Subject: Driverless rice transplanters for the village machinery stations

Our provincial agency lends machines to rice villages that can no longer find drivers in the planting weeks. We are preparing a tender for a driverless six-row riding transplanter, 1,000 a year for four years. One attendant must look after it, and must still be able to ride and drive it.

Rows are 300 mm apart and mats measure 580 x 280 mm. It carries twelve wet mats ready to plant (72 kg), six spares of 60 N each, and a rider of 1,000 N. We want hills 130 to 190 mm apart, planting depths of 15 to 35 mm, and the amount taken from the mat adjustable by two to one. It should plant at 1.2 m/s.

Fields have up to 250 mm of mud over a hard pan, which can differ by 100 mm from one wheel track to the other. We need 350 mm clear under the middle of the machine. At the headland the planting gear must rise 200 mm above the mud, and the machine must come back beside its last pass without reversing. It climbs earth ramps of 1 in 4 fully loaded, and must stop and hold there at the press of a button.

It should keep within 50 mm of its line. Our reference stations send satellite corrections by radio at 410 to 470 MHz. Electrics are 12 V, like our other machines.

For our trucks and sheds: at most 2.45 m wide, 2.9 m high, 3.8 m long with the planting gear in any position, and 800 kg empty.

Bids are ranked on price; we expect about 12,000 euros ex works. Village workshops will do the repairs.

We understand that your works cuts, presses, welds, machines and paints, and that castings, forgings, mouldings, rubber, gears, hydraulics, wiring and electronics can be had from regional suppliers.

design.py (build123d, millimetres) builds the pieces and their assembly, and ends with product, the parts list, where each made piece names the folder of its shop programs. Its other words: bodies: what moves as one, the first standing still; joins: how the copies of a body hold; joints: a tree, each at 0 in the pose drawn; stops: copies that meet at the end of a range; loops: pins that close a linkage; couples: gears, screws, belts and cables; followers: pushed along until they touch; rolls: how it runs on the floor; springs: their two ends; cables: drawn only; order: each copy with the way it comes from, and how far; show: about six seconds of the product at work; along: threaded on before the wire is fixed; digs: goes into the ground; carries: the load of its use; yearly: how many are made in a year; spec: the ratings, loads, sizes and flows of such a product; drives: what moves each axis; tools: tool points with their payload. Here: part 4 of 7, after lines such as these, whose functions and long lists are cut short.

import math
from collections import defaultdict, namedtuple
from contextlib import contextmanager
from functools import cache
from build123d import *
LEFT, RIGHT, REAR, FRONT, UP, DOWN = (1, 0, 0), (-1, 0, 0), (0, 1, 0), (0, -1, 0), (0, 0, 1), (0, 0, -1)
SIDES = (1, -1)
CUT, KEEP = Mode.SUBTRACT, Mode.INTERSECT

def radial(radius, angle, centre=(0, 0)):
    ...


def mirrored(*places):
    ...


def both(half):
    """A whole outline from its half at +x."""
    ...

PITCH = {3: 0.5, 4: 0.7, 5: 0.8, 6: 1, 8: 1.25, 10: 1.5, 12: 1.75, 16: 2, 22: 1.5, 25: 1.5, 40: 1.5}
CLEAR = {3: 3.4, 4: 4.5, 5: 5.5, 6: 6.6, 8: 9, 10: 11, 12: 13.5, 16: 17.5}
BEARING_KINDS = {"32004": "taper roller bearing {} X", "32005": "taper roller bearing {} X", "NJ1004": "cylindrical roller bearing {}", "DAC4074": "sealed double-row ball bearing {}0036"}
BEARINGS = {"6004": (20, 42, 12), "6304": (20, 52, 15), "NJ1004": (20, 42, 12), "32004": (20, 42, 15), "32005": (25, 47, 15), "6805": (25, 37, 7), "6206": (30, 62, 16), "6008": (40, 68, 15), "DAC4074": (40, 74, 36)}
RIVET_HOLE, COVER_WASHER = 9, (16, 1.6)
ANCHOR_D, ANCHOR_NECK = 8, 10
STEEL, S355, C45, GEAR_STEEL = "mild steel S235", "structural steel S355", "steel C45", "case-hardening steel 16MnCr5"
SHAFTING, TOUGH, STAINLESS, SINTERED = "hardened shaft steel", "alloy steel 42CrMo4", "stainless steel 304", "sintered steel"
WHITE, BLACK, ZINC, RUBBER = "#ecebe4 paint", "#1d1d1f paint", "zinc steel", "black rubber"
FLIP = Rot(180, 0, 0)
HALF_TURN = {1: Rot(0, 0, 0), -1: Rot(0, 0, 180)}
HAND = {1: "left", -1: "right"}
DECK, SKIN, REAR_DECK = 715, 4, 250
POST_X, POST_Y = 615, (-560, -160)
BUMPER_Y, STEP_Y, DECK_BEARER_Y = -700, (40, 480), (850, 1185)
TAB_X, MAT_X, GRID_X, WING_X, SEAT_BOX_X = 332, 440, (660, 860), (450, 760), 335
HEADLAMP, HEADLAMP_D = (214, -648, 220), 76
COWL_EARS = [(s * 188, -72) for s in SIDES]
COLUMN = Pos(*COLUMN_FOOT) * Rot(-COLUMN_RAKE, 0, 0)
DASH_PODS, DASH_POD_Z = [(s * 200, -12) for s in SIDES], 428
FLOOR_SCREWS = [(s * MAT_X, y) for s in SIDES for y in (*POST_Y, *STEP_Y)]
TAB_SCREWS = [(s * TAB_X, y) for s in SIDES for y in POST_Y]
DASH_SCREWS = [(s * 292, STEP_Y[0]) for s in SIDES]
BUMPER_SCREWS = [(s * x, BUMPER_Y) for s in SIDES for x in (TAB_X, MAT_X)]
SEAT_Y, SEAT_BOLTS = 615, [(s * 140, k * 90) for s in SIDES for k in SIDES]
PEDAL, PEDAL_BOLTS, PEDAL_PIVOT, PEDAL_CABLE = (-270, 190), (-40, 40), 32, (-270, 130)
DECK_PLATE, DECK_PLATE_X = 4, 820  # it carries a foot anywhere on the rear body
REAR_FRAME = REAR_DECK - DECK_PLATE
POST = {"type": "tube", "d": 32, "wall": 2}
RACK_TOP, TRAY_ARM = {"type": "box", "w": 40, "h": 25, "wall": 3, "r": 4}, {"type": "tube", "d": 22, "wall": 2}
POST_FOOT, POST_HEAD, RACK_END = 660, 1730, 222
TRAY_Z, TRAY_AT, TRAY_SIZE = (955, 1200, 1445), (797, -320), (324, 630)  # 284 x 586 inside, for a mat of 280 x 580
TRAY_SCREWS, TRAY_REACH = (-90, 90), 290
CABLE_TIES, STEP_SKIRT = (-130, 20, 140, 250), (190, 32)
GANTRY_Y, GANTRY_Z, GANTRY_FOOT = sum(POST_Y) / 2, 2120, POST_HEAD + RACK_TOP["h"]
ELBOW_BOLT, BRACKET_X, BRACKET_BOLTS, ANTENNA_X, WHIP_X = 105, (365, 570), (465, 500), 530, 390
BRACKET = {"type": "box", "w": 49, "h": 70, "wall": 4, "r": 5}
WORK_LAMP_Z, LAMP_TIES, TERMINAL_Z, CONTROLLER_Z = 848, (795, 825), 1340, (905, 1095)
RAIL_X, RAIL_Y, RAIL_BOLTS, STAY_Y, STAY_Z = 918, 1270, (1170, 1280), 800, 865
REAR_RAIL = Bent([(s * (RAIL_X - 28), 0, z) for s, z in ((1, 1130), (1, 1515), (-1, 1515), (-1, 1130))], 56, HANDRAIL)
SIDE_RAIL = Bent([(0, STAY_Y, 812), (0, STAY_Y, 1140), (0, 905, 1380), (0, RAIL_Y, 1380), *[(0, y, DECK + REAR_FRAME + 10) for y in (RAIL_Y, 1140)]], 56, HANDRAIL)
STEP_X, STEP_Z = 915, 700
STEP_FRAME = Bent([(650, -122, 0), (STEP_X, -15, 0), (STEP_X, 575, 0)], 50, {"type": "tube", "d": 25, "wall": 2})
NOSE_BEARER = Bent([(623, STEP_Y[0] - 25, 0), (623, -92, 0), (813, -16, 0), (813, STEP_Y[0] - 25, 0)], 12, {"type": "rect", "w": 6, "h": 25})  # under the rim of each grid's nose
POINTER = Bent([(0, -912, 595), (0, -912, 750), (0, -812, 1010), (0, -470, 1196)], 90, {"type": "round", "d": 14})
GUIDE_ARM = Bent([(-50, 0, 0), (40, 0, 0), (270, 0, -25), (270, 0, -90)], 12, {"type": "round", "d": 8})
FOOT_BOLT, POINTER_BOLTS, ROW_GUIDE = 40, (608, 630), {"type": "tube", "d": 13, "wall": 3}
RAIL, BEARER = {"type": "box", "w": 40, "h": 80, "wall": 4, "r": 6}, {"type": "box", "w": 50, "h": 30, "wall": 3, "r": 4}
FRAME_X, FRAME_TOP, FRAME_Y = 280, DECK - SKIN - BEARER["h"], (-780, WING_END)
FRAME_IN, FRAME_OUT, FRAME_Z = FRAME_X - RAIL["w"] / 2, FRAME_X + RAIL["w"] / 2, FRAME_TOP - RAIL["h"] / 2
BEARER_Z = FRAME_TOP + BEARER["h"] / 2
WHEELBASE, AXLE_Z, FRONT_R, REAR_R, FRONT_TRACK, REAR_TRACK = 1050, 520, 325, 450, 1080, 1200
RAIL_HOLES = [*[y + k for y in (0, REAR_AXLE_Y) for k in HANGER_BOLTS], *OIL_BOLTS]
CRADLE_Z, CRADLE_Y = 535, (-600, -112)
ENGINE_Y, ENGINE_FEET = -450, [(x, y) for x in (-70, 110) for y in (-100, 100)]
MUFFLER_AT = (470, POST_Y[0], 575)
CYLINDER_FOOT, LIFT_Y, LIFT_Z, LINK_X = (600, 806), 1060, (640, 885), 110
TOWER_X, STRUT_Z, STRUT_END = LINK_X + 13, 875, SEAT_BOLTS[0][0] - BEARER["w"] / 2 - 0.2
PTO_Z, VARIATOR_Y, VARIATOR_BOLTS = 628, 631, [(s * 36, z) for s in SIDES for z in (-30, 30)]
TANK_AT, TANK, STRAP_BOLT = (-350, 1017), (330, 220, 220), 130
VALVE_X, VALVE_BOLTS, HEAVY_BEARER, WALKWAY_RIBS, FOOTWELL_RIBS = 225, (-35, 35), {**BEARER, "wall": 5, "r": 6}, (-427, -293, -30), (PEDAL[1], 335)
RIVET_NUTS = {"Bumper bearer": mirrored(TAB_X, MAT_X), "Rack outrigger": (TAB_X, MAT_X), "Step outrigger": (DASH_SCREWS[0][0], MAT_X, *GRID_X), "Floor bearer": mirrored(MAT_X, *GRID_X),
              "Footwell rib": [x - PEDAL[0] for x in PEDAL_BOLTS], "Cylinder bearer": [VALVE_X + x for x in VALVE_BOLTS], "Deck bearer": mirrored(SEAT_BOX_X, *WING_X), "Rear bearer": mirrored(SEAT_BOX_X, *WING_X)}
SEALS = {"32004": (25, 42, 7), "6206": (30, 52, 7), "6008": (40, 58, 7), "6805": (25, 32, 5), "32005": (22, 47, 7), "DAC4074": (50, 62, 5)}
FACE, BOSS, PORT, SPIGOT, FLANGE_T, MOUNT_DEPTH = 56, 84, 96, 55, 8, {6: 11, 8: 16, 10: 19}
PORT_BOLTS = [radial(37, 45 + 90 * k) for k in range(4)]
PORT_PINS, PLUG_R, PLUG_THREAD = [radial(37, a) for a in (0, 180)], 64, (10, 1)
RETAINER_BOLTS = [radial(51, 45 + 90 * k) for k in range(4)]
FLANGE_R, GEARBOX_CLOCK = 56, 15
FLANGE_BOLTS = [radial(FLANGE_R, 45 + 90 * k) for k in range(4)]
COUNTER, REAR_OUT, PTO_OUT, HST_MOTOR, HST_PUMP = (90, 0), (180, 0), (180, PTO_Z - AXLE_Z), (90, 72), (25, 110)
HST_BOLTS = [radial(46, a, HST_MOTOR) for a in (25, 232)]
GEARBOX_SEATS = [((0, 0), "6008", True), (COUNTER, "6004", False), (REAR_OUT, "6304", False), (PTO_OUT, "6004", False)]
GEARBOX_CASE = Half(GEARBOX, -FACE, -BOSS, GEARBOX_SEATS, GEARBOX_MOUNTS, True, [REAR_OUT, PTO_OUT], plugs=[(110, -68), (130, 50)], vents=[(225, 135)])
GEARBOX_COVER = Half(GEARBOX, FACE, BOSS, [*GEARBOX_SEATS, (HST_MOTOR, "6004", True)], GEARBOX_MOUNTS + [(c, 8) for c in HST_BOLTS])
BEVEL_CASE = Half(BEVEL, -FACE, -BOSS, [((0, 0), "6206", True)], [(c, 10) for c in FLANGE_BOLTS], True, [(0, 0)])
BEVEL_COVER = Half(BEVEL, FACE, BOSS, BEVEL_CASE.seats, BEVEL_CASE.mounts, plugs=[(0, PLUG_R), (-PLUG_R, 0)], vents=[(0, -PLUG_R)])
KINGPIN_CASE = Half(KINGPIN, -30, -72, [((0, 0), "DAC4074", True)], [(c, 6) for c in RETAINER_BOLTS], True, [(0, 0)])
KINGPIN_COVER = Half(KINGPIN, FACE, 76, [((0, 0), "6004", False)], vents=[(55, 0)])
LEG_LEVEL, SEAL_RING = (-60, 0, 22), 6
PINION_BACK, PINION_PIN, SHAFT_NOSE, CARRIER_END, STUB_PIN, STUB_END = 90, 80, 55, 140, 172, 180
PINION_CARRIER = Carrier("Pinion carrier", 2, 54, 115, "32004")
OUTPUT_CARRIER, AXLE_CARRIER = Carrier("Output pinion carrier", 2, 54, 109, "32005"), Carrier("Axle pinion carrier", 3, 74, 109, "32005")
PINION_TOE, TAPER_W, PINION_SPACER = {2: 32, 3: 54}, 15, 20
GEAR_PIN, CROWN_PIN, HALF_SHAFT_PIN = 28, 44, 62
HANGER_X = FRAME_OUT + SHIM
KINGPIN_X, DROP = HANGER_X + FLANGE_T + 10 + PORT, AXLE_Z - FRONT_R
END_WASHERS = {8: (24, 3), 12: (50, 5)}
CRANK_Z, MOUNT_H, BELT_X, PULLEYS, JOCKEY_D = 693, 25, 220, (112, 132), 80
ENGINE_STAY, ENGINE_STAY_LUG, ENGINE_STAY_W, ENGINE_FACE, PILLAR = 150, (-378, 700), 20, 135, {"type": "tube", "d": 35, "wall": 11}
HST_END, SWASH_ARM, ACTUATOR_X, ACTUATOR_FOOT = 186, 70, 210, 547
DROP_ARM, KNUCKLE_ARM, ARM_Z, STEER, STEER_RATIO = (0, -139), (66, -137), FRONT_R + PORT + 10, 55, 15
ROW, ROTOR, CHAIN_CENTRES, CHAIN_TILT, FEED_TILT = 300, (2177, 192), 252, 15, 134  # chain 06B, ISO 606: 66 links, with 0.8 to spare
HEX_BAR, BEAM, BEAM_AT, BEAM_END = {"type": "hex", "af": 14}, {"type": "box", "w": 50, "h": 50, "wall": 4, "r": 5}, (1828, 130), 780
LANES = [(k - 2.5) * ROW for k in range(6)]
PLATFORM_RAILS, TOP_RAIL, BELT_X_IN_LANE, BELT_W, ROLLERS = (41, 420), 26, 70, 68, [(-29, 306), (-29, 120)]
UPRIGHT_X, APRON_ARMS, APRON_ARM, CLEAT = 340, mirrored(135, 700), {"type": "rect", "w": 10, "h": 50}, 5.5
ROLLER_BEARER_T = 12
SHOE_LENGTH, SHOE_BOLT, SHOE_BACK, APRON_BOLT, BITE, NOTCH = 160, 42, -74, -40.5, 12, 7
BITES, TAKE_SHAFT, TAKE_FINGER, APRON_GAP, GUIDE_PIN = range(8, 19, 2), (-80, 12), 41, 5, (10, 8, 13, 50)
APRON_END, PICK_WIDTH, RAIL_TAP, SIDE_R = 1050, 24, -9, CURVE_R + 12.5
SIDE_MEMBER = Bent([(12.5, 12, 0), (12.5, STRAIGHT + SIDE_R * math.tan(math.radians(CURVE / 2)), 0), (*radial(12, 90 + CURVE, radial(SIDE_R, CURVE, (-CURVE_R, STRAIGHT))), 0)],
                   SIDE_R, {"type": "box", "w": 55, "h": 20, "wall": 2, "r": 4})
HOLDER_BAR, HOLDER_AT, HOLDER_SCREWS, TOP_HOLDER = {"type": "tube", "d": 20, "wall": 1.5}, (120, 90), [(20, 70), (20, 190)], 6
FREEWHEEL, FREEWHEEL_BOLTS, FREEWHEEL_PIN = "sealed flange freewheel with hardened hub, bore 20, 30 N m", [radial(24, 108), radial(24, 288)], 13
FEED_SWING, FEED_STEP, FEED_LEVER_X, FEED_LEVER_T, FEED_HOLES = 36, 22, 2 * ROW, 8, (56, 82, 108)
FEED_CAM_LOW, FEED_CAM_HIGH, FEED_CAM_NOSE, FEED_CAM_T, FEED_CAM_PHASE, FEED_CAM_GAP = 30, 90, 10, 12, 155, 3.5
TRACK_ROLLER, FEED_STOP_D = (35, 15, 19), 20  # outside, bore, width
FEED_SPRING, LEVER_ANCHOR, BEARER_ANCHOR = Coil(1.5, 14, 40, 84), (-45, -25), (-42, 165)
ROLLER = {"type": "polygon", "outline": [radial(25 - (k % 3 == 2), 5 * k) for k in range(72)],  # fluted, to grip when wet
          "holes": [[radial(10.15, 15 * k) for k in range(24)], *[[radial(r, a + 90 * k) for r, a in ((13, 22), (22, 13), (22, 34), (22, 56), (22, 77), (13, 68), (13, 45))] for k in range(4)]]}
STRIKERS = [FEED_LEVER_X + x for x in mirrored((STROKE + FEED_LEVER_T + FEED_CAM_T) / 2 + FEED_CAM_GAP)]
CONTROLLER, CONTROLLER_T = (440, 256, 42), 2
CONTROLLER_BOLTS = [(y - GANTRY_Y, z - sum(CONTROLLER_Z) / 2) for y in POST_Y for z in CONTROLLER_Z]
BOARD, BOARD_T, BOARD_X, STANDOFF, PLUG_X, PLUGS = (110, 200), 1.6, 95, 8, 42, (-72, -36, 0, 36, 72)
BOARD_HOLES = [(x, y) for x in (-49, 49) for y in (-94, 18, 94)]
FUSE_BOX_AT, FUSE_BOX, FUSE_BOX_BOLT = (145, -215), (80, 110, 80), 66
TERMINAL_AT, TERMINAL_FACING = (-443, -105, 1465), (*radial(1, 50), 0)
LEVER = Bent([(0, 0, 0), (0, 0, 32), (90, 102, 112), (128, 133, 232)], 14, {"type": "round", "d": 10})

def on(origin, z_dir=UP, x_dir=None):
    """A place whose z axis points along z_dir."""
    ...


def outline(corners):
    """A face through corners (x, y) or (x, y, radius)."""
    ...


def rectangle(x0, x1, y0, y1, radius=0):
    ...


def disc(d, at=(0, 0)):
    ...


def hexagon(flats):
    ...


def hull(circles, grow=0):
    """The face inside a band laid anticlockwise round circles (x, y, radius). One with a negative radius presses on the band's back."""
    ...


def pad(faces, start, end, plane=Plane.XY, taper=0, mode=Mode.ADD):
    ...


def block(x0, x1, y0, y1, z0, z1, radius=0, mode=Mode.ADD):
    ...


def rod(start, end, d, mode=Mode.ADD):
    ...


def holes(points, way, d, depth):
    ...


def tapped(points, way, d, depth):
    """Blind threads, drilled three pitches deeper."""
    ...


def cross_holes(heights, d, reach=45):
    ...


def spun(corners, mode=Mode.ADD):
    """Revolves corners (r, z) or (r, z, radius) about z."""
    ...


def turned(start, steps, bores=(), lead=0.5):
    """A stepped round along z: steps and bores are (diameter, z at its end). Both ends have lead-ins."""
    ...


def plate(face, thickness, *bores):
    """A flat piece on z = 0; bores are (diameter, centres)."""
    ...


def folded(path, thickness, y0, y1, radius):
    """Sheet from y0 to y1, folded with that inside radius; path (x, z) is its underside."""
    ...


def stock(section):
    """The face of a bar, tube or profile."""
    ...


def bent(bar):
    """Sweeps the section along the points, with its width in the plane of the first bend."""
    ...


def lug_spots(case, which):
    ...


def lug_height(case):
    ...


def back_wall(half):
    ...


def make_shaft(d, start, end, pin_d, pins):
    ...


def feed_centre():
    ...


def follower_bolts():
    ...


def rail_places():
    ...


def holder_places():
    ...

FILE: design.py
def make_side_member():
    with BuildPart() as p:
        bent(SIDE_MEMBER)
        holes([point(place, RAIL_TAP, 0, -15) for place in rail_places()], UP, CLEAR[5], 30)
        holes([point(place, *c, -15) for place in holder_places() for c in HOLDER_SCREWS], UP, 3.8, 30)
    return p.part


def make_roller_cheek():
    with BuildPart() as p:
        (low, high), top, bottom = PLATFORM_RAILS, ROLLERS[0][1] + 20, ROLLERS[1][1] - 20
        corners = [(0, low - 14, 4), (0, high + 14, 4), (-15, high + 14, 4), (-15, high - 50, 20), (-52, top, 15), (-52, bottom, 15), (-15, low + 38, 4), (-15, low - 14, 4)]
        plate(outline(corners), 3, (24, ROLLERS), (CLEAR[5], [(RAIL_TAP, s) for s in PLATFORM_RAILS]))
    return p.part


def make_roller_bearer():
    """It ties the two slide rails together, and bears both roller shafts between two lanes."""
    low, high, middle = PLATFORM_RAILS[0] + 14, PLATFORM_RAILS[1] - 14, ROLLER_BEARER_T / 2
    with BuildPart() as p:
        corners = [(-3, low), (-3, high), (-15, high), (-15, high - 30, 6), (-60, ROLLERS[0][1] + 24, 20), (-60, ROLLERS[1][1] - 20, 20), (-15, low + 23, 6), (-15, low)]
        plate(outline(corners), ROLLER_BEARER_T, (24, ROLLERS), (CLEAR[8], follower_bolts()), (ANCHOR_D, [BEARER_ANCHOR]))
        tapped([(RAIL_TAP, low, middle)], REAR, 6, 14)
        tapped([(RAIL_TAP, high, middle)], FRONT, 6, 14)
    return p.part


def make_pinned_tube(section, start, end, pins):
    with BuildPart() as p:
        pad(stock(section), start, end)
        cross_holes(pins, 6)
    return p.part


def make_feed_roller():
    with BuildPart() as p:
        pad(stock(ROLLER), -BELT_X_IN_LANE - BELT_W / 2, BELT_X_IN_LANE + BELT_W / 2)
        cross_holes([0], 6)
    return p.part


def make_feed_belt():
    """It is stretched 3% onto its rollers, 40 N a strand; its cleats stand 2 above the lane's ribs."""
    wheels = [(*c, 25) for c in ROLLERS]
    with BuildPart() as p:
        pad(hull(wheels, 5) - hull(wheels), -BELT_W / 2, BELT_W / 2)
        cleats = [rectangle(n, n + CLEAT, s - 2, s + 2) for s in range(ROLLERS[1][1], ROLLERS[0][1] + 1, 31) for n in (0.5, -58.5 - CLEAT)]
        pad(cleats, 2 - BELT_W / 2, BELT_W / 2 - 2)
    return p.part


def feed_roller_holes():
    """From the lever's pivot. At the largest bite, a roller in any of them passes 1 clear of the cams' low side."""
    cam = Vector(feed_centre()) - ROLLERS[0] + (0, BITES[-1] - BITE)
    return [radial(FEED_CAM_LOW + TRACK_ROLLER[0] / 2 + 1, a, (cam.X, cam.Y)) for a in FEED_HOLES]


def make_feed_lever():
    """A spring holds its straight edge on a rubber stop. Its horn would meet the back of the lanes only past the cams' highest lift."""
    stop, spots = Vector(follower_bolts()[0]) - ROLLERS[0], feed_roller_holes()
    edge, horn = stop.X - FEED_STOP_D / 2, Vector(22, 14).rotate(Axis.Z, FEED_SWING)
    with BuildPart() as p:
        pad(hull([(0, 0, 24), (horn.X, horn.Y, 4), (*FREEWHEEL_BOLTS[0], 9), (0, 0, 24), (*FREEWHEEL_BOLTS[1], 9)]), 0, FEED_LEVER_T)
        pad(hull([(edge - 14, -4, 14), (*spots[2], 15), (*spots[0], 15), (edge - 8, stop.Y - 4, 8)]), 0, FEED_LEVER_T)
        for d, centres in ((34.4, [(0, 0)]), (CLEAR[5], FREEWHEEL_BOLTS), (TRACK_ROLLER[1], spots), (ANCHOR_D, [LEVER_ANCHOR]), (28, [(-62, -52), (-26, -46)])):
            holes([(*c, 0) for c in centres], UP, d, FEED_LEVER_T)
    return p.part


def make_feed_cam():
    """It lifts through half a turn on an eccentric arc, and lets go behind its nose."""
    low, high = FEED_CAM_LOW, FEED_CAM_HIGH
    with BuildPart() as p:
        pad(disc(low + high, ((high - low) / 2, 0)) & rectangle(-high, high, 0, high), 0, FEED_CAM_T)
        plate(hull([(0, 0, low), (high - FEED_CAM_NOSE, 0, FEED_CAM_NOSE)]), FEED_CAM_T, (20.1, [(0, 0)]), (36, [(44, 12)]))
        holes([(-low, 0, FEED_CAM_T / 2)], LEFT, 6, 70)
    return p.part


def make_striker_shaft():
    with BuildPart() as p:
        add(make_shaft(20, 88, BEAM_END + 14, 6, [97]))
        holes([(*radial(-15, FEED_CAM_PHASE), z) for z in STRIKERS], (*radial(1, FEED_CAM_PHASE), 0), 6, 30)
    return p.part


def make_track_roller():
    d, _, width = TRACK_ROLLER
    with BuildPart() as p:
        turned(0.5, [(d, width - 0.5)], [(27.06, 2.53), (20.06, width - 2.53), (27.06, width - 0.5)])
    return p.part


def make_track_roller_hub():
    _, bore, width = TRACK_ROLLER
    with BuildPart() as p:
        turned(0, [(27, 2.5), (20, width - 2.5), (27, width)], [(bore, width)], lead=0)
    return p.part


def make_roller_pin():
    d, grip = TRACK_ROLLER[1] - 0.04, FEED_LEVER_T + 2 * TRACK_ROLLER[2]
    with BuildPart() as p:
        turned(-grip - 3, [(d, -grip - 1.1), (14.3, -grip), (d, 0), (20, 3)], lead=0.3)
    return p.part


def feed_spring_length():
    return (Vector(ROLLERS[0]) + LEVER_ANCHOR - BEARER_ANCHOR).length - ANCHOR_D


def make_feed_stop():
    with BuildPart() as p:
        turned(-24, [(8, 0), (FEED_STOP_D, 30)])
    return p.part


def make_freewheel():
    with BuildPart() as p:
        pad(hull([(*FREEWHEEL_BOLTS[0], 6), (0, 0, 18), (*FREEWHEEL_BOLTS[1], 6), (0, 0, 18)]) - disc(32), -12, -4)
        turned(-12, [(34, 8)], [(26.06, -6.05), (31.06, 2.05), (26.06, 8)], lead=0.3)
        holes([(*c, -4) for c in FREEWHEEL_BOLTS], DOWN, 5, 8)
    return p.part


def make_freewheel_hub():
    with BuildPart() as p:
        turned(-12, [(26, -6), (31, 2), (26, 20)], [(20.1, 20)], lead=0.3)
        cross_holes([FREEWHEEL_PIN], 6)
    return p.part


def make_holder_bar():
    with BuildPart() as p:
        pad(stock(HOLDER_BAR), -3 * ROW - 23, 3 * ROW + 23)
        holes([(0, -15, x + k) for x in LANES for k in mirrored(BELT_X_IN_LANE)], REAR, 5.1, 30)
    return p.part


def make_holder_post():
    with BuildPart() as p:
        spots = [HOLDER_SCREWS[0], HOLDER_AT, HOLDER_SCREWS[1]]
        plate(hull([(*c, 16) for c in spots]) - outline([(34, 86, 5), (96, 98, 5), (34, 158, 5)]), 3, (CLEAR[5], HOLDER_SCREWS))
    return p.part


# ---------------------------------------------------------------- Guidance and electrics


def make_controller_base():
    x, y, h = CONTROLLER[0] / 2, CONTROLLER[1] / 2, CONTROLLER[2] - CONTROLLER_T
    with BuildPart() as p:
        folded([(-x, h), (-x, 0), (x, 0), (x, h)], CONTROLLER_T, -y, y, 3)
        pad(outline(both([(y, 0), (y, h, 4)])), -x, x, Plane.YZ, mode=KEEP)
        holes([(*c, 0) for c in CONTROLLER_BOLTS], UP, CLEAR[6], CONTROLLER_T)
        holes([(BOARD_X + a, b, 0) for a, b in BOARD_HOLES], UP, 4.2, CONTROLLER_T)
        holes([(x, b, h / 2 + 1) for b in PLUGS], RIGHT, 18, CONTROLLER_T)
    return p.part


def make_controller_lid():
    x, y, h = CONTROLLER[1] / 2 + CONTROLLER_T + 0.3, CONTROLLER[0] / 2, CONTROLLER[2]
    with BuildPart() as p:
        folded([(-x, h), (-x, 0), (x, 0), (x, h)], CONTROLLER_T, -y, y, 3)
        holes([(b, a, 0) for a, b in CONTROLLER_BOLTS], UP, CLEAR[6], CONTROLLER_T)
    return p.part


def make_control_board():
    with BuildPart() as p:
        plate(rectangle(-BOARD[0] / 2, BOARD[0] / 2, -BOARD[1] / 2, BOARD[1] / 2), BOARD_T, (3.2, BOARD_HOLES))
    return p.part


def make_plain_sleeve(d, bore, length):
    with BuildPart() as p:
        pad(disc(d) - disc(bore), 0, length)
    return p.part


def make_grommet():
    with BuildPart() as p:
        turned(-CONTROLLER_T - 2, [(20, -CONTROLLER_T), (18, 0), (24, 4)], [(8, 4)])
    return p.part


def make_terminal():
    with BuildPart() as p:
        block(-130, 130, -90, 90, 10, 42, 10)
        block(-85, 85, -60, 60, 0, 20, 6)
        block(-110, 110, -69, 69, 41, 43, mode=CUT)
        rod((0, -88, 24), (0, -112, 24), 14)
        rod((0, -112, 24), (0, -132, 24), 46)  # 4G antenna
        tapped([(0, 0, 0)], UP, 8, 14)
    return p.part


def terminal_arm():
    """Foot, the two balls, and the face that the terminal sits on."""
    seat = Vector(TERMINAL_AT) - (POST["d"] / 2 - POST_X, POST_Y[1], TERMINAL_Z)
    return Vector(), Vector(32, 0, 0), seat - Vector(TERMINAL_FACING) * 36, seat


def make_terminal_arm():
    foot, low, high, seat = terminal_arm()
    with BuildPart() as p:
        rod((-45, 0, 0), foot, 8)
        for a, b, d in ((foot, low, 18), (low, high, 28), (high, seat, 18), (seat, seat + Vector(TERMINAL_FACING) * 12, 8)):
            rod(a, b, d)
        with Locations(low, high):
            Sphere(19)
        rod((low + high) / 2, (low + high) / 2 + (6, -40, 0), 16)
    return p.part

def make_sensor(length, width, height, stud):
    with BuildPart() as p:
        block(-length / 2, length / 2, -width / 2, width / 2, 0, height, 3)
        rod((0, 0, height / 2), (0.62 * length, 0, height / 2), 0.6 * height)
        pad(disc(8), -stud, 0)
    return p.part


def make_panel_switch(head):
    with BuildPart() as p:
        turned(-40, [(19, -14), (22, 0), *head])
    return p.part


def make_lever_base():
    with BuildPart() as p:
        add(make_panel_switch([(46, 28)]))
        block(-8.05, 8.05, -30, 30, 4, 30, mode=CUT)
        cross_holes([16], 8.05)
    return p.part


def make_speed_lever():
    with BuildPart() as p:
        bent(LEVER)
        rod((-8, 0, 0), (8, 0, 0), 22)
        rod((-21, 0, 0), (21, 0, 0), 8)
    return p.part


def make_lever_knob():
    with BuildPart() as p:
        spun([(4.7, -25), (10, -25), (19, 8, 20), (14, 24, 8), (0, 24), (0, 0), (4.7, 0)])
    return p.part


def make_panel_nut():
    with BuildPart() as p:
        pad(hexagon(27) - disc(22), 0, 6)
    return p.part


def make_fuse_box():
    w, length, h = FUSE_BOX
    with BuildPart() as p:
        block(-w / 2, w / 2, -length / 2, length / 2, 0, h, 4)
        plate(rectangle(-12, 12, -FUSE_BOX_BOLT - 9, FUSE_BOX_BOLT + 9, 6), 4, (CLEAR[6], [(0, y) for y in mirrored(FUSE_BOX_BOLT)]))
    return p.part


def make_valve_block():
    with BuildPart() as p:
        block(-45, 45, -20, 65, 0, 45, 2)
        pad([disc(30, (x, y)) for x in mirrored(16) for y in (16, 48)], 45, 100)
        holes([(x, 0, 0) for x in VALVE_BOLTS], UP, CLEAR[6], 45)
    return p.part


def make_fuel_pick_up():
    with BuildPart() as p:
        turned(10 - TANK[2], [(8, -10), (17, -SKIN - 0.5), (15, 0), (22, 22)])
        holes([(0, 0, 10 - TANK[2])], UP, 5, TANK[2] + 6)
        holes([(0, 0, 14)], FRONT, 5, 12)
    return p.part


# ---------------------------------------------------------------- Fitting: each copy's place, body, joins and step

PLACES, BODIES = defaultdict(list), defaultdict(list, chassis=[])
JOINS, JOINTS, COUPLES, LOOPS, STOPS, FOLLOWERS, SPRINGS, DRIVES, CABLES, DIGS, ORDER = ([] for _ in range(11))
BENCHES = [ORDER]


def xyz(vector):
    return [round(v, 5) + 0 for v in Vector(vector)]


def point(place, *local):
    return xyz((place * Pos(*local)).position)


def axis(place, way=UP):
    return xyz((place * Pos(*way)).position - place.position)


def last(piece):
    return f"{piece}-{len(PLACES[piece])}"


def step(names, way, travel):
    """The next step of the order; way is where it comes from, a list of moves, or how it is formed in place."""
    if isinstance(way, str):
        how = {"in_place": way}
    else:
        how = {"path": [xyz(move) for move in way]} if isinstance(way[0], (tuple, list)) else {"from": xyz(way), "travel": travel}
    BENCHES[-1].append({"put": names, **(how if BENCHES[-1] else {})})


def put(piece, place=Pos(), body="chassis", way=None, travel=150, along=False, **joins):
    """Adds a copy. It comes down its own z axis unless way says otherwise, or along with the copy before it."""
    PLACES[piece].append(place)
    name = last(piece)
    BODIES[body].append(name)
    if along:
        BENCHES[-1][-1]["put"].append(name)
    else:
        step([name], way or axis(place), travel)
    for kind, others in joins.items():
        JOINS.extend([name, other, kind] for other in ([others] if isinstance(others, str) else others))
    return name


@contextmanager
def bench(name, way=UP, travel=300):
    """What is put inside is built aside, and then fitted as one."""
    BENCHES.append([])
    yield
    steps = BENCHES.pop()
    BENCHES[-1].append({"group": name, "steps": steps})
    step(["@" + name], way, travel)


def screws(piece, places, body="chassis", grip=None, spare=5):
    """Screws with their heads on places, and lock nuts at the far side of grip. Screws without a nut take thread locker."""
    size, length = piece.split()[-1].split("x")
    for place in places:
        put(piece, place, body, travel=float(length) + spare)
        if grip:
            put("Lock nut " + size, place * Pos(0, 0, -grip) * FLIP, body, travel=float(length) - grip + 2)


def shim(bolt, place, body, way, travel=45):
    put(f"Shim pack {bolt}", place, body, way, travel)


def pin(size, place, body, *through, then=()):
    """A spring pin along the x axis of place; then is the rest of its way out."""
    length = float(size.split("x")[1]) + 5
    return put("Spring pin " + size, place * Rot(0, 90, 0), body, then and [axis(place, (length, 0, 0)), *then], length, press=through)


def hook_spring(piece, fixed, moving, way):
    """A tension spring from (body, point) to (body, point)."""
    copy = put(piece, on(fixed[1], Vector(moving[1]) - Vector(fixed[1])), fixed[0], way, 30)
    SPRINGS.append({"copy": copy, "from": [fixed[0], xyz(fixed[1])], "to": [moving[0], xyz(moving[1])]})


def plugs(piece, bar, body="chassis", ends=2):
    """Shuts the far end, or both, of each copy of a bent tube."""
    for k, place in enumerate(PLACES[piece], 1):
        for end, inner in (bar.points[:-3:-1], bar.points[:2])[:ends]:
            put(f"Tube plug {bar.section['d']}", place * on(end, Vector(end) - inner), body, travel=18, press=f"{piece}-{k}")


def bearing(size, place, inner_body, outer_body, shaft=(), seat=(), way=None, travel=150):
    inner = put("Inner ring " + size, place, inner_body, way, travel, press=shaft)
    return inner, put("Outer ring " + size, place, outer_body, along=True, press=seat)


def pressed(name, *others):
    JOINS.extend([name, other, "press"] for other in others)


def joint(name, parent, at, about=LEFT, kind="hinge", **more):
    """A joint that moves the body of its own name."""
    JOINTS.append({"name": name, "type": kind, "on": parent, "moves": name, "at": xyz(at), "axis": xyz(about), **more})


def couple(follows, drive, ratio, follower, driver, **more):
    COUPLES.append({"follows": follows, "drive": drive, **({"ratio": ratio} if ratio else {}), "between": [follower, driver], **more})


def meshing(gear, teeth, mate, mate_teeth, contact):
    """The place mate, turned about its axis until a gap meets the tooth of gear at the contact point."""
    a, b = ((place.inverse() * Pos(*contact)).position for place in (gear, mate))
    sense = Vector(axis(gear, (-a.Y, a.X, 0))).dot(Vector(axis(mate, (-b.Y, b.X, 0))))
    turn = math.atan2(b.Y, b.X) - math.copysign(1, sense) * math.atan2(a.Y, a.X) * teeth / mate_teeth + math.pi / mate_teeth
    return mate * Rot(0, 0, math.remainder(math.degrees(turn), 360 / mate_teeth))


def copies(piece, shape):
    return [place * shape for place in PLACES[piece]]


def made(folder, material, finish, **more):
    return {"folder": folder, "material": material, "finish": finish, **more}


def bought(name, finish, grams=None, **more):
    return {"bought": name, "finish": finish, **({"grams": grams} if grams else {}), **more}


def bought_bearing(size):
    return bought(BEARING_KINDS.get(size, "sealed ball bearing {} 2RS").format(size), "steel", material="bearing steel 100Cr6")


def bought_drive_pinion(carrier):
    name = f"straight bevel pinion shaft, module 3, 15 teeth, ratio {carrier.ratio}, case-hardened, sold as a set with its crown wheel"
    return bought(name, "steel", material=GEAR_STEEL, threads=threads(25, [(0, 0, carrier.far + TAPER_W)], UP, 8, True))


def bought_cover_screw(length):
    name = f"button head screw M6 x {length} with captive washer 16 and locking patch"
    return bought(name, ZINC, material=C45, threads=threads(6, [(0, 0, 0)], DOWN, length - COVER_WASHER[1], True))


def bought_end_screw(d, length):
    washer, thickness = END_WASHERS[d]
    return bought(f"hexagon bolt M{d} x {length}, 10.9, with captive washer {washer} x {thickness} and locking patch", ZINC, material=TOUGH, threads=threads(d, [(0, 0, 0)], DOWN, length - thickness, True))


def threads(d, points, way, depth, male=False, pitch=None):
    return [{"male": male, "d": d, "pitch": pitch or PITCH[d], "from": xyz(p), "to": xyz(Vector(p) + Vector(way) * depth)} for p in points]


def fit_body():
    deck, top = Pos(0, 0, DECK), DECK + REAR_DECK
    put("Bumper deck", deck)
    screws("Cover screw M6x20", [Pos(*c, DECK) for c in BUMPER_SCREWS])
    put("Floor", deck, way=[(0, 0, 60), (0, -80, 0), (0, 0, 230), (0, 80, 0), (0, 0, 500)])
    put("Floor mat", deck)
    screws("Cover screw M6x20", [Pos(x, y, DECK) for x, y in FLOOR_SCREWS if y == POST_Y[0]])
    screws("Cover screw M6x25", [Pos(x, y, DECK + 3) for x, y in FLOOR_SCREWS if y > POST_Y[0]])
    pedal = Pos(*PEDAL, DECK)
    put("Pedal base", pedal)
    put("Brake pedal", pedal * Pos(0, 0, PEDAL_PIVOT) * Rot(10, 0, 0), "brake pedal", along=True)
    screws("Cover screw M6x25", [pedal * Pos(x, 0, SKIN) for x in PEDAL_BOLTS])
    joint("brake pedal", "chassis", point(pedal, 0, 0, PEDAL_PIVOT), range=[0, 25], holds_by=["Pedal base-1", "Brake pedal-1"])
    put("Deck plate", Pos(0, 0, top - SKIN - DECK_PLATE), travel=300)
    put("Seat box", deck, travel=300)
    screws("Cover screw M6x25", [Pos(s * SEAT_BOX_X, y, top) for s in SIDES for y in DECK_BEARER_Y])
    put("Seat", Pos(0, SEAT_Y, top))
    for x, y in SEAT_BOLTS:
        put("Hex bolt M8x50", on((x, SEAT_Y + y, top - SKIN - BEARER["h"]), DOWN), way=[(0, 0, -60), (0.3 * x, 0, 0), (0, 170 - y, 0), (0, 0, -600)])
    for s in SIDES:
        put(f"{HAND[s].title()} step grid", deck)
        screws("Cover screw M6x20", [Pos(s * x, y, DECK) for x in GRID_X for y in STEP_Y])
        put(f"{HAND[s].title()} wing", deck, travel=300)
        screws("Cover screw M6x25", [Pos(s * x, y, top) for x in WING_X for y in DECK_BEARER_Y])
        put("Side rail", Pos(s * RAIL_X, 0, 0), way=(s, 0, 0))
        screws("Hex bolt M8x50", [on((s * (RAIL_X + 14), STAY_Y, STAY_Z), (s, 0, 0))])
        screws("Hex bolt M8x70", [Pos(s * RAIL_X, DECK_BEARER_Y[1] - 5, top - SKIN - DECK_PLATE + 28)], grip=58)
    put("Rear rail", Pos(0, RAIL_Y, 0), way=REAR)
    for piece, bar in (("Step frame", STEP_FRAME), ("Side rail", SIDE_RAIL), ("Rear rail", REAR_RAIL)):
        plugs(piece, bar)
    screws("Hex bolt M8x70", [on((s * (RAIL_X + 14), RAIL_Y, z), (s, 0, 0)) for s in SIDES for z in RAIL_BOLTS], grip=56)
    with bench("dash", axis(COLUMN), 700):
        put("Dash", deck)
        for c in COWL_EARS:
            put("Rivet nut", Pos(*c, DECK + DASH_POD_Z), travel=30, crimp="Dash-1")
        fit_controls()
    screws("Cover screw M6x25", [Pos(*c, DECK + SKIN) for c in DASH_SCREWS])
    with bench("bonnet", [(0, 0, 6), (0, -900, 0)]):  # it slides off forward to open engine, belt, battery and fuses
        put("Bonnet", deck)
        put("Grille", deck, way=REAR, travel=100, weld="Bonnet-1")
        for s in SIDES:
            studded("Headlamp", deck * on((s * HEADLAMP[0], *HEADLAMP[1:]), FRONT), 3, travel=150)
    screws("Cover screw M6x25", [Pos(*c, DECK + SKIN) for c in TAB_SCREWS])
    put("Cowl", deck, way=axis(COLUMN), travel=500)
    screws("Cover screw M6x20", [Pos(*c, DECK + DASH_POD_Z + SKIN) for c in COWL_EARS])
    put("Centre pointer", way=LEFT, travel=20)
    screws("Cap screw M5x35", [on((7, POINTER.points[0][1], z), LEFT) for z in POINTER_BOLTS], grip=22)
    put("Pointer grip", on(POINTER.points[-1], Vector(POINTER.points[-1]) - Vector(POINTER.points[-2])), travel=50, press="Centre pointer-1")


def fit_racks():
    for s in SIDES:
        out = (s, 0, 0)
        with bench(f"{HAND[s]} rack", travel=100):
            head = put("Rack top", on((s * POST_X, GANTRY_Y, POST_HEAD + RACK_TOP["h"] / 2), FRONT))
            for y in POST_Y:
                post = put("Rack post", Pos(s * POST_X, y, 0) * HALF_TURN[s], way=DOWN, weld=head)
                for z in TRAY_Z:
                    put("Tray arm", on((s * POST_X, y, z - TRAY_ARM["d"] / 2), out, UP), weld=post)
            for k in SIDES:
                put("Box plug 40x25", PLACES["Rack top"][-1] * on((0, 0, k * RACK_END), (0, 0, k)), travel=18, press=head)
            for y in mirrored(FOOT_BOLT):
                put("Rivet nut", Pos(s * POST_X, GANTRY_Y + y, GANTRY_FOOT), travel=30, crimp=head)
        for y in POST_Y:  # a pinch screw takes the play out of each post's socket; the cross bolt is only snug
            with bench(f"pinch screw {len(PLACES['Thin nut M8']) + 1}", out, 30):
                put("Hex bolt M8x30", on((s * (POST_X + POST["d"] / 2 + 30), y, BEARER_Z), out))
                put("Thin nut M8", on((s * (POST_X + 38), y, BEARER_Z), (-s, 0, 0)), travel=30)
        screws("Hex bolt M8x70", [on((s * POST_X, y - 25, BEARER_Z), FRONT) for y in POST_Y], grip=50)
        for z in TRAY_Z:
            tray = put("Tray", Pos(s * TRAY_AT[0], TRAY_AT[1], z))
            screws("Tapping screw 4.8x13", [Pos(s * TRAY_AT[0] + x, y, z + 3) for x in TRAY_SCREWS for y in POST_Y], spare=60)
            if (s, z) == (1, TRAY_Z[0]):
                put("Seedling scoop", Pos(*TRAY_AT, z + 7), travel=100, rests=tray)
        lamp = on((s * (POST_X + 16), POST_Y[0], WORK_LAMP_Z), out, (0, 0, -s))
        put("Work lamp", lamp)
        put("Work lamp lens", lamp, along=True)
        put("Lock nut M8", lamp * Pos(0, 0, -POST["d"]) * FLIP, travel=20)
        for z in LAMP_TIES:
            put("Cable tie", Pos(s * POST_X, POST_Y[0], z), way="tied", tie=f"Rack post-{2 - s}")
    for k, root in enumerate(PLACES["Tray arm"], 1):
        put("Tube plug 22", root * Pos(0, 0, TRAY_REACH), travel=18, press=f"Tray arm-{k}")
    with bench("gantry"):
        put("Gantry bar", on((0, GANTRY_Y, GANTRY_Z), LEFT))
        for s in SIDES:
            out, side = (s, 0, 0), Pos(0, GANTRY_Y, 0) * HALF_TURN[s]
            with bench(f"{HAND[s]} antennas", out, 250):
                put("Antenna bracket", side * on((0, 0, GANTRY_Z + 5), LEFT))
                for piece, x, end in (("Satellite antenna", ANTENNA_X, s), ("Radio whip", WHIP_X, -s)):
                    put(piece, side * Pos(x, 0, GANTRY_Z + 40))
                    put("Lock nut M8", side * on((x, 0, GANTRY_Z + 36), DOWN), way=[(0, 0, -16), (end * 60, 0, 0)])
            put("Gantry elbow", side * Pos(POST_X, 0, GANTRY_Z), way=out)
            with bench(f"{HAND[s]} gantry leg", DOWN):
                put("Gantry leg", side * Pos(POST_X, 0, 0))
                put("Gantry foot", side * Pos(POST_X, 0, GANTRY_FOOT), way=DOWN, weld=last("Gantry leg"))
            screws("Hex bolt M6x55", [on((s * POST_X, GANTRY_Y - 20, GANTRY_Z - ELBOW_BOLT), FRONT)], grip=40)
            heads = [on((s * x, GANTRY_Y - BRACKET["w"] / 2, GANTRY_Z), FRONT) for x in BRACKET_BOLTS]
            if s < 0:
                put("Receiver", on((-sum(BRACKET_BOLTS) / 2, GANTRY_Y + BRACKET["w"] / 2, GANTRY_Z), REAR))
            screws("Hex bolt M6x60", heads, grip=BRACKET["w"] * (s > 0))
    screws("Hex bolt M6x20", [Pos(s * POST_X, GANTRY_Y + k * FOOT_BOLT, GANTRY_FOOT + 5) for s in SIDES for k in SIDES])
    for x in CABLE_TIES:
        put("Cable tie", on((x, GANTRY_Y, GANTRY_Z), LEFT, DOWN), way="tied", tie="Gantry bar-1")
    put("Cable tie", Pos(-POST_X, GANTRY_Y, GANTRY_Z - 230), way="tied", tie="Gantry leg-2")
    put("Cable tie", Pos(-POST_X, POST_Y[1], 1560), way="tied", tie="Rack post-4")


def fit_frame():
    def across(y, z, s=1, x=0):
        return on((s * x, y, z), (s, 0, 0), (0, s, 0))

    front = put("Front cross member", across(FRAME_Y[0] + 20, FRAME_Z, x=-FRAME_IN))
    rails = {s: put("Frame rail", on((s * FRAME_X, 0, FRAME_Z), REAR), way=(s, 0, 0), weld=front) for s in SIDES}
    put("Pointer lug", on((-15, 0, 0), LEFT), way=FRONT, weld=front)
    put("Engine cradle", Pos(0, 0, CRADLE_Z - 5), way=DOWN, weld=rails.values())
    for piece, y in (("Bumper bearer", BUMPER_Y), ("Floor rib", FOOTWELL_RIBS[1]), ("Floor bearer", STEP_Y[1]), ("Cylinder bearer", CYLINDER_FOOT[0])):
        put(piece, across(y, BEARER_Z), way=UP, weld=rails.values())
    put("Variator plate", on((0, VARIATOR_Y, PTO_Z), FRONT), way=REAR, weld="Cylinder bearer-1")
    put("Actuator lug", on((ACTUATOR_X - 16, STEP_Y[1], ACTUATOR_FOOT), LEFT), way=DOWN, weld="Floor bearer-1")
    put("Jockey lug", on((FRAME_IN - 8, 0, 0), LEFT), way=UP, weld=rails[1])
    put("Engine stay lug", on((FRAME_IN, *ENGINE_STAY_LUG), LEFT), way=UP, weld=rails[1])
    put("Tank tray", Pos(*TANK_AT, FRAME_TOP), weld=rails[-1])
    for s in SIDES:
        out = (s, 0, 0)
        put("Cylinder lug", on((s * 21 - 5, *CYLINDER_FOOT), LEFT), way=UP, weld="Cylinder bearer-1")
        put("Tie-down loop", Pos(s * (FRAME_OUT + 7), 0, 0), way=out, weld=rails[s])
        for y in POST_Y:
            outrigger = put("Rack outrigger", across(y, BEARER_Z, s), way=UP, weld=rails[s])
            put("Stay cap", across(y, BEARER_Z, s, POST_X + 26), weld=outrigger)
        for piece, y in [*[("Walkway rib", y) for y in WALKWAY_RIBS], ("Footwell rib", FOOTWELL_RIBS[0])]:
            put(piece, across(y, BEARER_Z, s), way=UP, weld=rails[s])
        outrigger = put("Step outrigger", across(STEP_Y[0], BEARER_Z, s), way=UP, weld=rails[s])
        put("Nose bearer", Pos(0, 0, DECK - SKIN - NOSE_BEARER.section["h"] / 2) * Rot(0, 90 - 90 * s, 0), way=UP, weld=outrigger)
        tube = put("Step frame", Pos(0, 0, STEP_Z) * Rot(0, 90 - 90 * s, 0), way=out, weld=[outrigger, "Floor bearer-1"])
        put("Boarding step", Pos(s * STEP_X, 312, STEP_Z) * Rot(0, -12 * s, 0) * Pos(0, 0, -12.5), way=DOWN, weld=tube)
        a, b = (Vector(s * x, y, STEP_Z - 12.5) for x, y, _ in STEP_FRAME.points[:2])
        put("Step skirt", on((a + b) / 2, (b - a).cross(Vector(DOWN)), b - a) * Pos(0, 0, -1.5), way=DOWN, weld=tube)
        stub = put("Tower stub", across(DECK_BEARER_Y[1] - 35, FRAME_Z, s, TOWER_X + 8), way=DOWN, weld=rails[s])
        put("Tower plate", on((s * (TOWER_X + 4) - 4, 0, 0), LEFT), way=(-s, 0, 0), travel=50, weld=stub)
        for y in DECK_BEARER_Y[::-1]:
            upright = put("Upright", on((s * FRAME_X, y, FRAME_TOP), UP, REAR), weld=rails[s])
        stay = put("Rail stay", across(STAY_Y, STAY_Z, s), way=FRONT, weld=upright)
        put("Stay cap", across(STAY_Y, STAY_Z, s, RAIL_X - 22), weld=stay)
        put("Seat post", Pos(s * SEAT_BOLTS[0][0], CYLINDER_FOOT[0], DECK - SKIN), weld=["Cylinder bearer-1", last("Tower plate")])
    put("Strut bearer", across(CYLINDER_FOOT[0], STRUT_Z), way=UP, weld=["Cylinder lug-1", "Cylinder lug-2", "Seat post-1", "Seat post-2"])
    guide = Pos(POST_X, POST_Y[1] - 20, FRAME_TOP - 4)
    arm = put("Row guide arm", guide, way=DOWN, weld="Rack outrigger-2")
    put("Row guide", guide * on(GUIDE_ARM.points[-1], DOWN) * Pos(0, 0, -42), press=arm)
    top = BEARER_Z + REAR_FRAME
    put("Deck bearer", across(DECK_BEARER_Y[0], top), way=UP, weld=["Upright-2", "Upright-4"])
    put("Rear bearer", across(DECK_BEARER_Y[1], top), way=UP, weld=["Upright-1", "Upright-3", "Tower plate-1", "Tower plate-2"])
    for k, s in enumerate(SIDES, 1):
        put("Seat bearer", on((s * SEAT_BOLTS[0][0], 0, top + DECK_PLATE), REAR), way=UP, weld=["Deck bearer-1", f"Seat post-{k}"])
        for y in RAIL_HOLES:
            put("Rail sleeve", on((s * FRAME_IN, y, FRAME_Z), (s, 0, 0)), travel=50, weld=rails[s])
        for x, y in [c for c in SEAT_BOLTS if s * c[0] > 0]:
            put("Bearer sleeve", Pos(x, SEAT_Y + y, FRAME_TOP + REAR_DECK), weld=last("Seat bearer"))
        put("Bearer sleeve", Pos(s * RAIL_X, DECK_BEARER_Y[1] - 5, FRAME_TOP + REAR_FRAME), weld="Rear bearer-1")
    put("Muffler sleeve", on((MUFFLER_AT[0], MUFFLER_AT[1] - 25, BEARER_Z), REAR), travel=55, weld="Rack outrigger-1")
    for piece, spots in RIVET_NUTS.items():
        for k, place in enumerate(PLACES[piece], 1):
            for z in spots:
                put("Rivet nut", place * on((0, BEARER["h"] / 2, z), REAR), travel=30, crimp=f"{piece}-{k}")


def case_bearings(half, frame, body, shafts, seat):
    """Presses a half's bearings in from the gear room; shafts names the body of each. Gives the inner rings."""
    s, rings = math.copysign(1, half.top), []
    for (centre, size, _), shaft in zip(half.seats, shafts):
        place = frame * on((*centre, half.face + s * BEARINGS[size][2]), (0, 0, -s))
        rings.append(bearing(size, place, shaft, body, seat=seat)[0])
    return rings


def oil_plugs(half, frame, body, vented=True):
    """The lowest plug drains the oil bath, and the next one is its level. A front hub case runs full: its level plug and its breather are in the kingpin case above it."""
    for c in (*half.plugs, *half.vents):
        put("Breather" if vented and c in half.vents else "Oil plug", frame * on((*c, back_wall(half)), (0, 0, half.top)), body, travel=12)


def close_case(piece, half, frame, body, shafts, mate, vented=True):
    """Dowels, the cover with its bearings, and the joint screws. Joint faces and through threads take liquid sealant."""
    case = half.case
    for c in lug_spots(case, case.dowels):
        put(f"Dowel {case.bolt}x16", frame * Pos(*c, case.parting - 8), body, travel=30, press=mate)
    with bench(f"{piece} {len(PLACES[piece]) + 1}".lower(), axis(frame), 450):
        rings = case_bearings(half, frame, body, shafts, put(piece, frame, body))
    screws(f"Cap screw M{case.bolt}x{30 if case.bolt == 8 else 16}", [frame * Pos(*c, case.parting + lug_height(case)) for c in lug_spots(case, case.lugs)], body)
    oil_plugs(half, frame, body, vented)
    return rings


def seal(size, frame, top, body, seat):
    bore, d, width = SEALS[size]
    return put(f"Oil seal {bore}x{d}x{width}", frame * on((0, 0, top), (0, 0, top)) * Pos(0, 0, -width), body, travel=400, press=seat)


def pinned(piece, place, body, shaft, size, height, way=None):
    name = put(piece, place, body, way, 400)
    pin(size, place * Pos(0, 0, height), body, shaft, name)
    return name


def bevel_mate(gear, teeth, toward, mate_teeth):
    """The place of the bevel gear that meshes with gear and lies that way from the apex."""
    contact = gear.position + Vector(axis(gear)) * 1.5 * mate_teeth + Vector(toward) * 1.5 * teeth
    return meshing(gear, teeth, on(gear.position, toward), mate_teeth, contact)


def pinion_carrier(kind, port, place, body, case_body, shaft_piece, way=None):
    """A bevel pinion on its shaft, in two taper bearings that a graded spacer sets, and a seal."""
    nose, one_piece, first = axis(port, DOWN), kind is not PINION_CARRIER, kind.back + TAPER_W
    with bench(f"{kind.name.lower()} {len(PLACES[kind.name]) + 1}", way or axis(port), 400):
        carrier = put(kind.name, port, case_body)
        near, _ = bearing(kind.bearing, port * Pos(0, 0, kind.back), body, case_body, seat=carrier, way=nose)
        for z in range(first, kind.far, PINION_SPACER) if one_piece else [first]:
            put("Pinion spacer" if one_piece else "Bearing spacer", port * Pos(0, 0, z), body)
        far, _ = bearing(kind.bearing, port * Pos(0, 0, kind.far), body, case_body, seat=carrier)
        if one_piece:
            gear = put(shaft_piece, place, body, nose, press=[near, far])
            put("Pinion nut", place * Pos(0, 0, kind.far + TAPER_W), body)
        else:
            shaft = put(shaft_piece, place, body, press=[near, far])
            gear = put("Bevel pinion 2 to 1", place, body, nose)
            screws("End screw M8x20", [place * Pos(0, 0, PINION_TOE[kind.ratio]) * FLIP], body)
        seal(kind.bearing, port, CARRIER_END, case_body, carrier)
        put("Mesh shim", port * Pos(0, 0, PORT), case_body, nose)
        if way:
            pin("6x30", place * Pos(0, 0, KINGPIN_X - HALF_SHAFT_PIN), body, shaft)
    if not way:
        screws("Cap screw M8x25", [port * Pos(*c, PORT + 10) for c in PORT_BOLTS], case_body)
    return gear


def bevel_box(frame, crown, shaft_piece, body, case_body, capped=False):
    """The case that holds a 45-tooth crown wheel: under each kingpin, in the rear axle and on the planting unit."""
    case = put("Bevel case", frame, case_body)
    rings = case_bearings(BEVEL_CASE, frame, case_body, [body], case)
    with bench(body + " crown", axis(frame), 500):
        shaft = put(shaft_piece, crown, body, press=rings)
        if shaft_piece == "Feed crown shaft":
            put("Crown spacer", frame, body, travel=500)
            gear = pinned("Feed crown wheel", crown, body, shaft, "10x45", CROWN_PIN)
        else:
            gear = put("Crown wheel 45", crown, body, travel=400)
    pressed(shaft, *close_case("Bevel cover", BEVEL_COVER, frame, case_body, [body], case, not capped))
    seal("6206", frame, -BOSS, case_body, case)
    if capped:
        put("Sealing cap", frame * Pos(0, 0, BOSS - 7), case_body, press=last("Bevel cover"))
    else:
        seal("6206", frame, BOSS, case_body, last("Bevel cover"))
    return gear


def geared(gear, teeth, centre, mate_teeth):
    """The place of the spur gear at centre that meshes with gear."""
    contact = gear.position + (Vector(centre) - gear.position) * teeth / (teeth + mate_teeth)
    return meshing(gear, teeth, on(centre, axis(gear)), mate_teeth, contact)


CRANK = on((0, ENGINE_Y, CRANK_Z), LEFT)
FRONT_AXLE = on((0, 0, AXLE_Z), LEFT)
COUNTER_AT = geared(FRONT_AXLE, 72, point(FRONT_AXLE, *COUNTER), 18)
MOTOR_SHAFT_AT = geared(COUNTER_AT, 54, point(FRONT_AXLE, *HST_MOTOR), 18)
REAR_OUT_AT = geared(COUNTER_AT, 18, point(FRONT_AXLE, *REAR_OUT), 72)
PTO_OUT_AT = geared(REAR_OUT_AT, 72, point(FRONT_AXLE, *PTO_OUT), 36)
PROP_AT, PTO_AT = bevel_mate(REAR_OUT_AT, 30, REAR, 15), bevel_mate(PTO_OUT_AT, 30, REAR, 15)


def fit_gearbox():
    bodies = ["differential", "countershaft", "rear output", "planting output"]
    case = put("Gearbox case", FRONT_AXLE)
    rings = case_bearings(GEARBOX_CASE, FRONT_AXLE, "chassis", bodies, case)
    shafts = {0: put("Differential", FRONT_AXLE, bodies[0], travel=200, press=rings[0])}
    for s in SIDES:
        put("Side gear", on((0, 0, AXLE_Z), (s, 0, 0)), f"{HAND[s]} half shaft", along=True)
    oil_plugs(GEARBOX_CASE, FRONT_AXLE, "chassis")
    with bench(bodies[2], LEFT):
        shafts[2] = put("Output shaft", REAR_OUT_AT * FLIP, bodies[2], press=rings[2])
        put("Gear 72", REAR_OUT_AT * FLIP * Pos(0, 0, 18), bodies[2])
        put("Output crown wheel", REAR_OUT_AT, bodies[2])
    for k, place, first, second in ((3, PTO_OUT_AT, "Gear 36", "Crown wheel 30"), (1, COUNTER_AT, "Pinion 18", "Gear 54")):
        with bench(bodies[k], LEFT):
            shafts[k] = put("Gearbox shaft", place, bodies[k], press=rings[k])
            pinned(first, place * FLIP * Pos(0, 0, 18), bodies[k], shafts[k], "8x30", 10)
            pinned(second, place * Pos(0, 0, 18 * (k == 1)), bodies[k], shafts[k], "8x30", 10 if k == 1 else CROWN_PIN)
    for k, ring in enumerate(close_case("Gearbox cover", GEARBOX_COVER, FRONT_AXLE, "chassis", bodies, case)):
        pressed(shafts[k], ring)
        joint(bodies[k], "chassis", point(FRONT_AXLE, *GEARBOX_SEATS[k][0]))
    seal("6008", FRONT_AXLE, -BOSS, "chassis", case)
    seal("6008", FRONT_AXLE, BOSS, "chassis", "Gearbox cover-1")
    for place, body in ((PROP_AT, "propeller shaft"), (PTO_AT, "planting shaft")):
        pinion_carrier(OUTPUT_CARRIER, on(place.position, REAR), place, body, "chassis", "Output pinion")
        joint(body, "chassis", place.position, REAR)
    couple("propeller shaft", "rear output", -2, "Output pinion-1", "Output crown wheel-1")
    couple("countershaft", "rear output", -4, "Pinion 18-1", "Gear 72-1")
    couple("differential", "countershaft", -1 / 4, "Differential-1", "Pinion 18-1")
    couple("rear output", "planting output", -1 / 2, "Gear 72-1", "Gear 36-1")
    couple("planting output", "planting shaft", -1 / 2, "Crown wheel 30-1", "Output pinion-2")
    with bench("hydrostatic unit", LEFT):
        put("Hydrostatic unit", FRONT_AXLE)
        shaft = put("Motor shaft", MOTOR_SHAFT_AT, "hydrostatic motor", along=True)
        put("Pump shaft", FRONT_AXLE * Pos(*HST_PUMP), "pump", along=True)
        put("Swash lever", FRONT_AXLE * Pos(*HST_MOTOR), "swash plate", along=True)
        pinned("Pinion 18", MOTOR_SHAFT_AT * Pos(0, 0, 18), "hydrostatic motor", shaft, "8x30", 10, RIGHT)
    screws("Cap screw M8x25", [FRONT_AXLE * Pos(*c, BOSS + 12) for c in HST_BOLTS])
    joint("hydrostatic motor", "chassis", MOTOR_SHAFT_AT.position)
    joint("pump", "chassis", point(FRONT_AXLE, *HST_PUMP))
    joint("swash plate", "chassis", MOTOR_SHAFT_AT.position, range=[-20, 20])
    couple("hydrostatic motor", "countershaft", -3, "Pinion 18-2", "Gear 54-1")


def fit_front_corner(s):
    """Axle housing, half shaft, kingpin case and swivelling hub case of one side."""
    out, inward, (half, knuckle, king, low, wheel) = (s, 0, 0), (-s, 0, 0), (f"{HAND[s]} {name}" for name in ("half shaft", "knuckle", "kingpin shaft", "hub pinion", "front wheel"))
    apex, hub = (s * KINGPIN_X, 0, AXLE_Z), (s * KINGPIN_X, 0, FRONT_R)
    flange = FRONT_AXLE * Rot(0, 0, GEARBOX_CLOCK - 45) * on((0, 0, s * BOSS), (0, 0, s))
    with bench(f"{HAND[s]} front housing", out):
        tube = put("Front axle tube", on((0, 0, AXLE_Z), out))
        put("Front axle flange", flange, way=inward, weld=tube)
        put("Front hanger", on((s * HANGER_X, 0, AXLE_Z), out, (0, s, 0)), weld=tube)
    screws("Hex bolt M10x25", [flange * Pos(*c, FLANGE_T) for c in FLANGE_BOLTS])
    port, upper = on(apex, inward), on(apex, UP, inward)
    pinion = pinion_carrier(PINION_CARRIER, port, port, half, "chassis", "Half shaft", out)
    top_crown = bevel_mate(port, 15, UP, 30)
    low_pinion, swivel = Pos(0, 0, -DROP) * top_crown, Pos(*hub)
    with bench(f"{HAND[s]} front final drive", out):
        crown = bevel_box(on(hub, inward, UP), bevel_mate(low_pinion, 15, inward, 45), "Front hub shaft", wheel, knuckle, True)
        with bench(f"{HAND[s]} kingpin"):
            spindle = put("Swivel spindle", swivel, knuckle)
            put("Mesh shim", swivel * Pos(0, 0, PORT), knuckle, DOWN)
            bearing("NJ1004", swivel * Pos(0, 0, PINION_BACK), low, knuckle, seat=spindle, way=DOWN)
            shaft = put("Kingpin shaft", low_pinion, king)
            lower = put("Kingpin pinion", low_pinion, low, DOWN)
            pin("8x30", low_pinion * Pos(0, 0, PINION_PIN), low, lower)
        put("Steering arm", Pos(s * KINGPIN_X, 0, ARM_Z + 4) * Rot(0, 90 - 90 * s, 0) * Pos(0, 0, -4), knuckle, UP, 250)
        screws("Hex bolt M8x30", [swivel * Pos(*c, PORT + 18) for c in PORT_BOLTS], knuckle)
        with bench(f"{HAND[s]} kingpin case"):
            case = put("Kingpin case", upper)
            bearing("DAC4074", upper * Pos(0, 0, KINGPIN_CASE.top), knuckle, "chassis", spindle, case, DOWN)
            retainer = upper * Pos(0, 0, KINGPIN_CASE.top) * FLIP
            put("Bearing retainer", retainer)
            screws("Button screw M6x12", [retainer * Pos(*c, 3) for c in RETAINER_BOLTS])
            over = upper * Pos(0, 0, KINGPIN_CASE.top + BEARINGS["DAC4074"][2])
            put("Oil seal 50x62x5", over, press=case)
            put("Oil plug", upper * on(LEG_LEVEL, RIGHT), travel=12)
        put("Seal ring", over, knuckle, press=spindle)
        put("Spindle nut", over * Pos(0, 0, SEAL_RING), knuckle)
        upper_crown = pinned("Crown wheel 30", top_crown, king, shaft, "8x30", CROWN_PIN)
        pressed(shaft, *close_case("Kingpin cover", KINGPIN_COVER, upper, "chassis", [king], case))
    screws("Cap screw M8x30", [port * Pos(*c, PORT + 18) for c in PORT_BOLTS])
    for c in PORT_PINS:  # they take the traction's moment about the axle
        put("Spring pin 10x30", port * Pos(*c, PORT + 3), travel=35, press=[case, last("Pinion carrier"), last("Front hanger")])
    joint(knuckle, "chassis", hub, UP, range=sorted([-38 * s, 61 * s]))
    joint(king, "chassis", hub, UP)
    joint(low, knuckle, hub, UP)
    joint(wheel, knuckle, hub)
    LOOPS.append({"between": [low, king], "at": point(low_pinion, 10, 0, PINION_PIN), "axis": axis(low_pinion, LEFT)})
    joint(half, "chassis", apex)
    couple(low, wheel, 3 * s, lower, crown)
    couple(half, king, 2 * s, pinion, upper_crown)
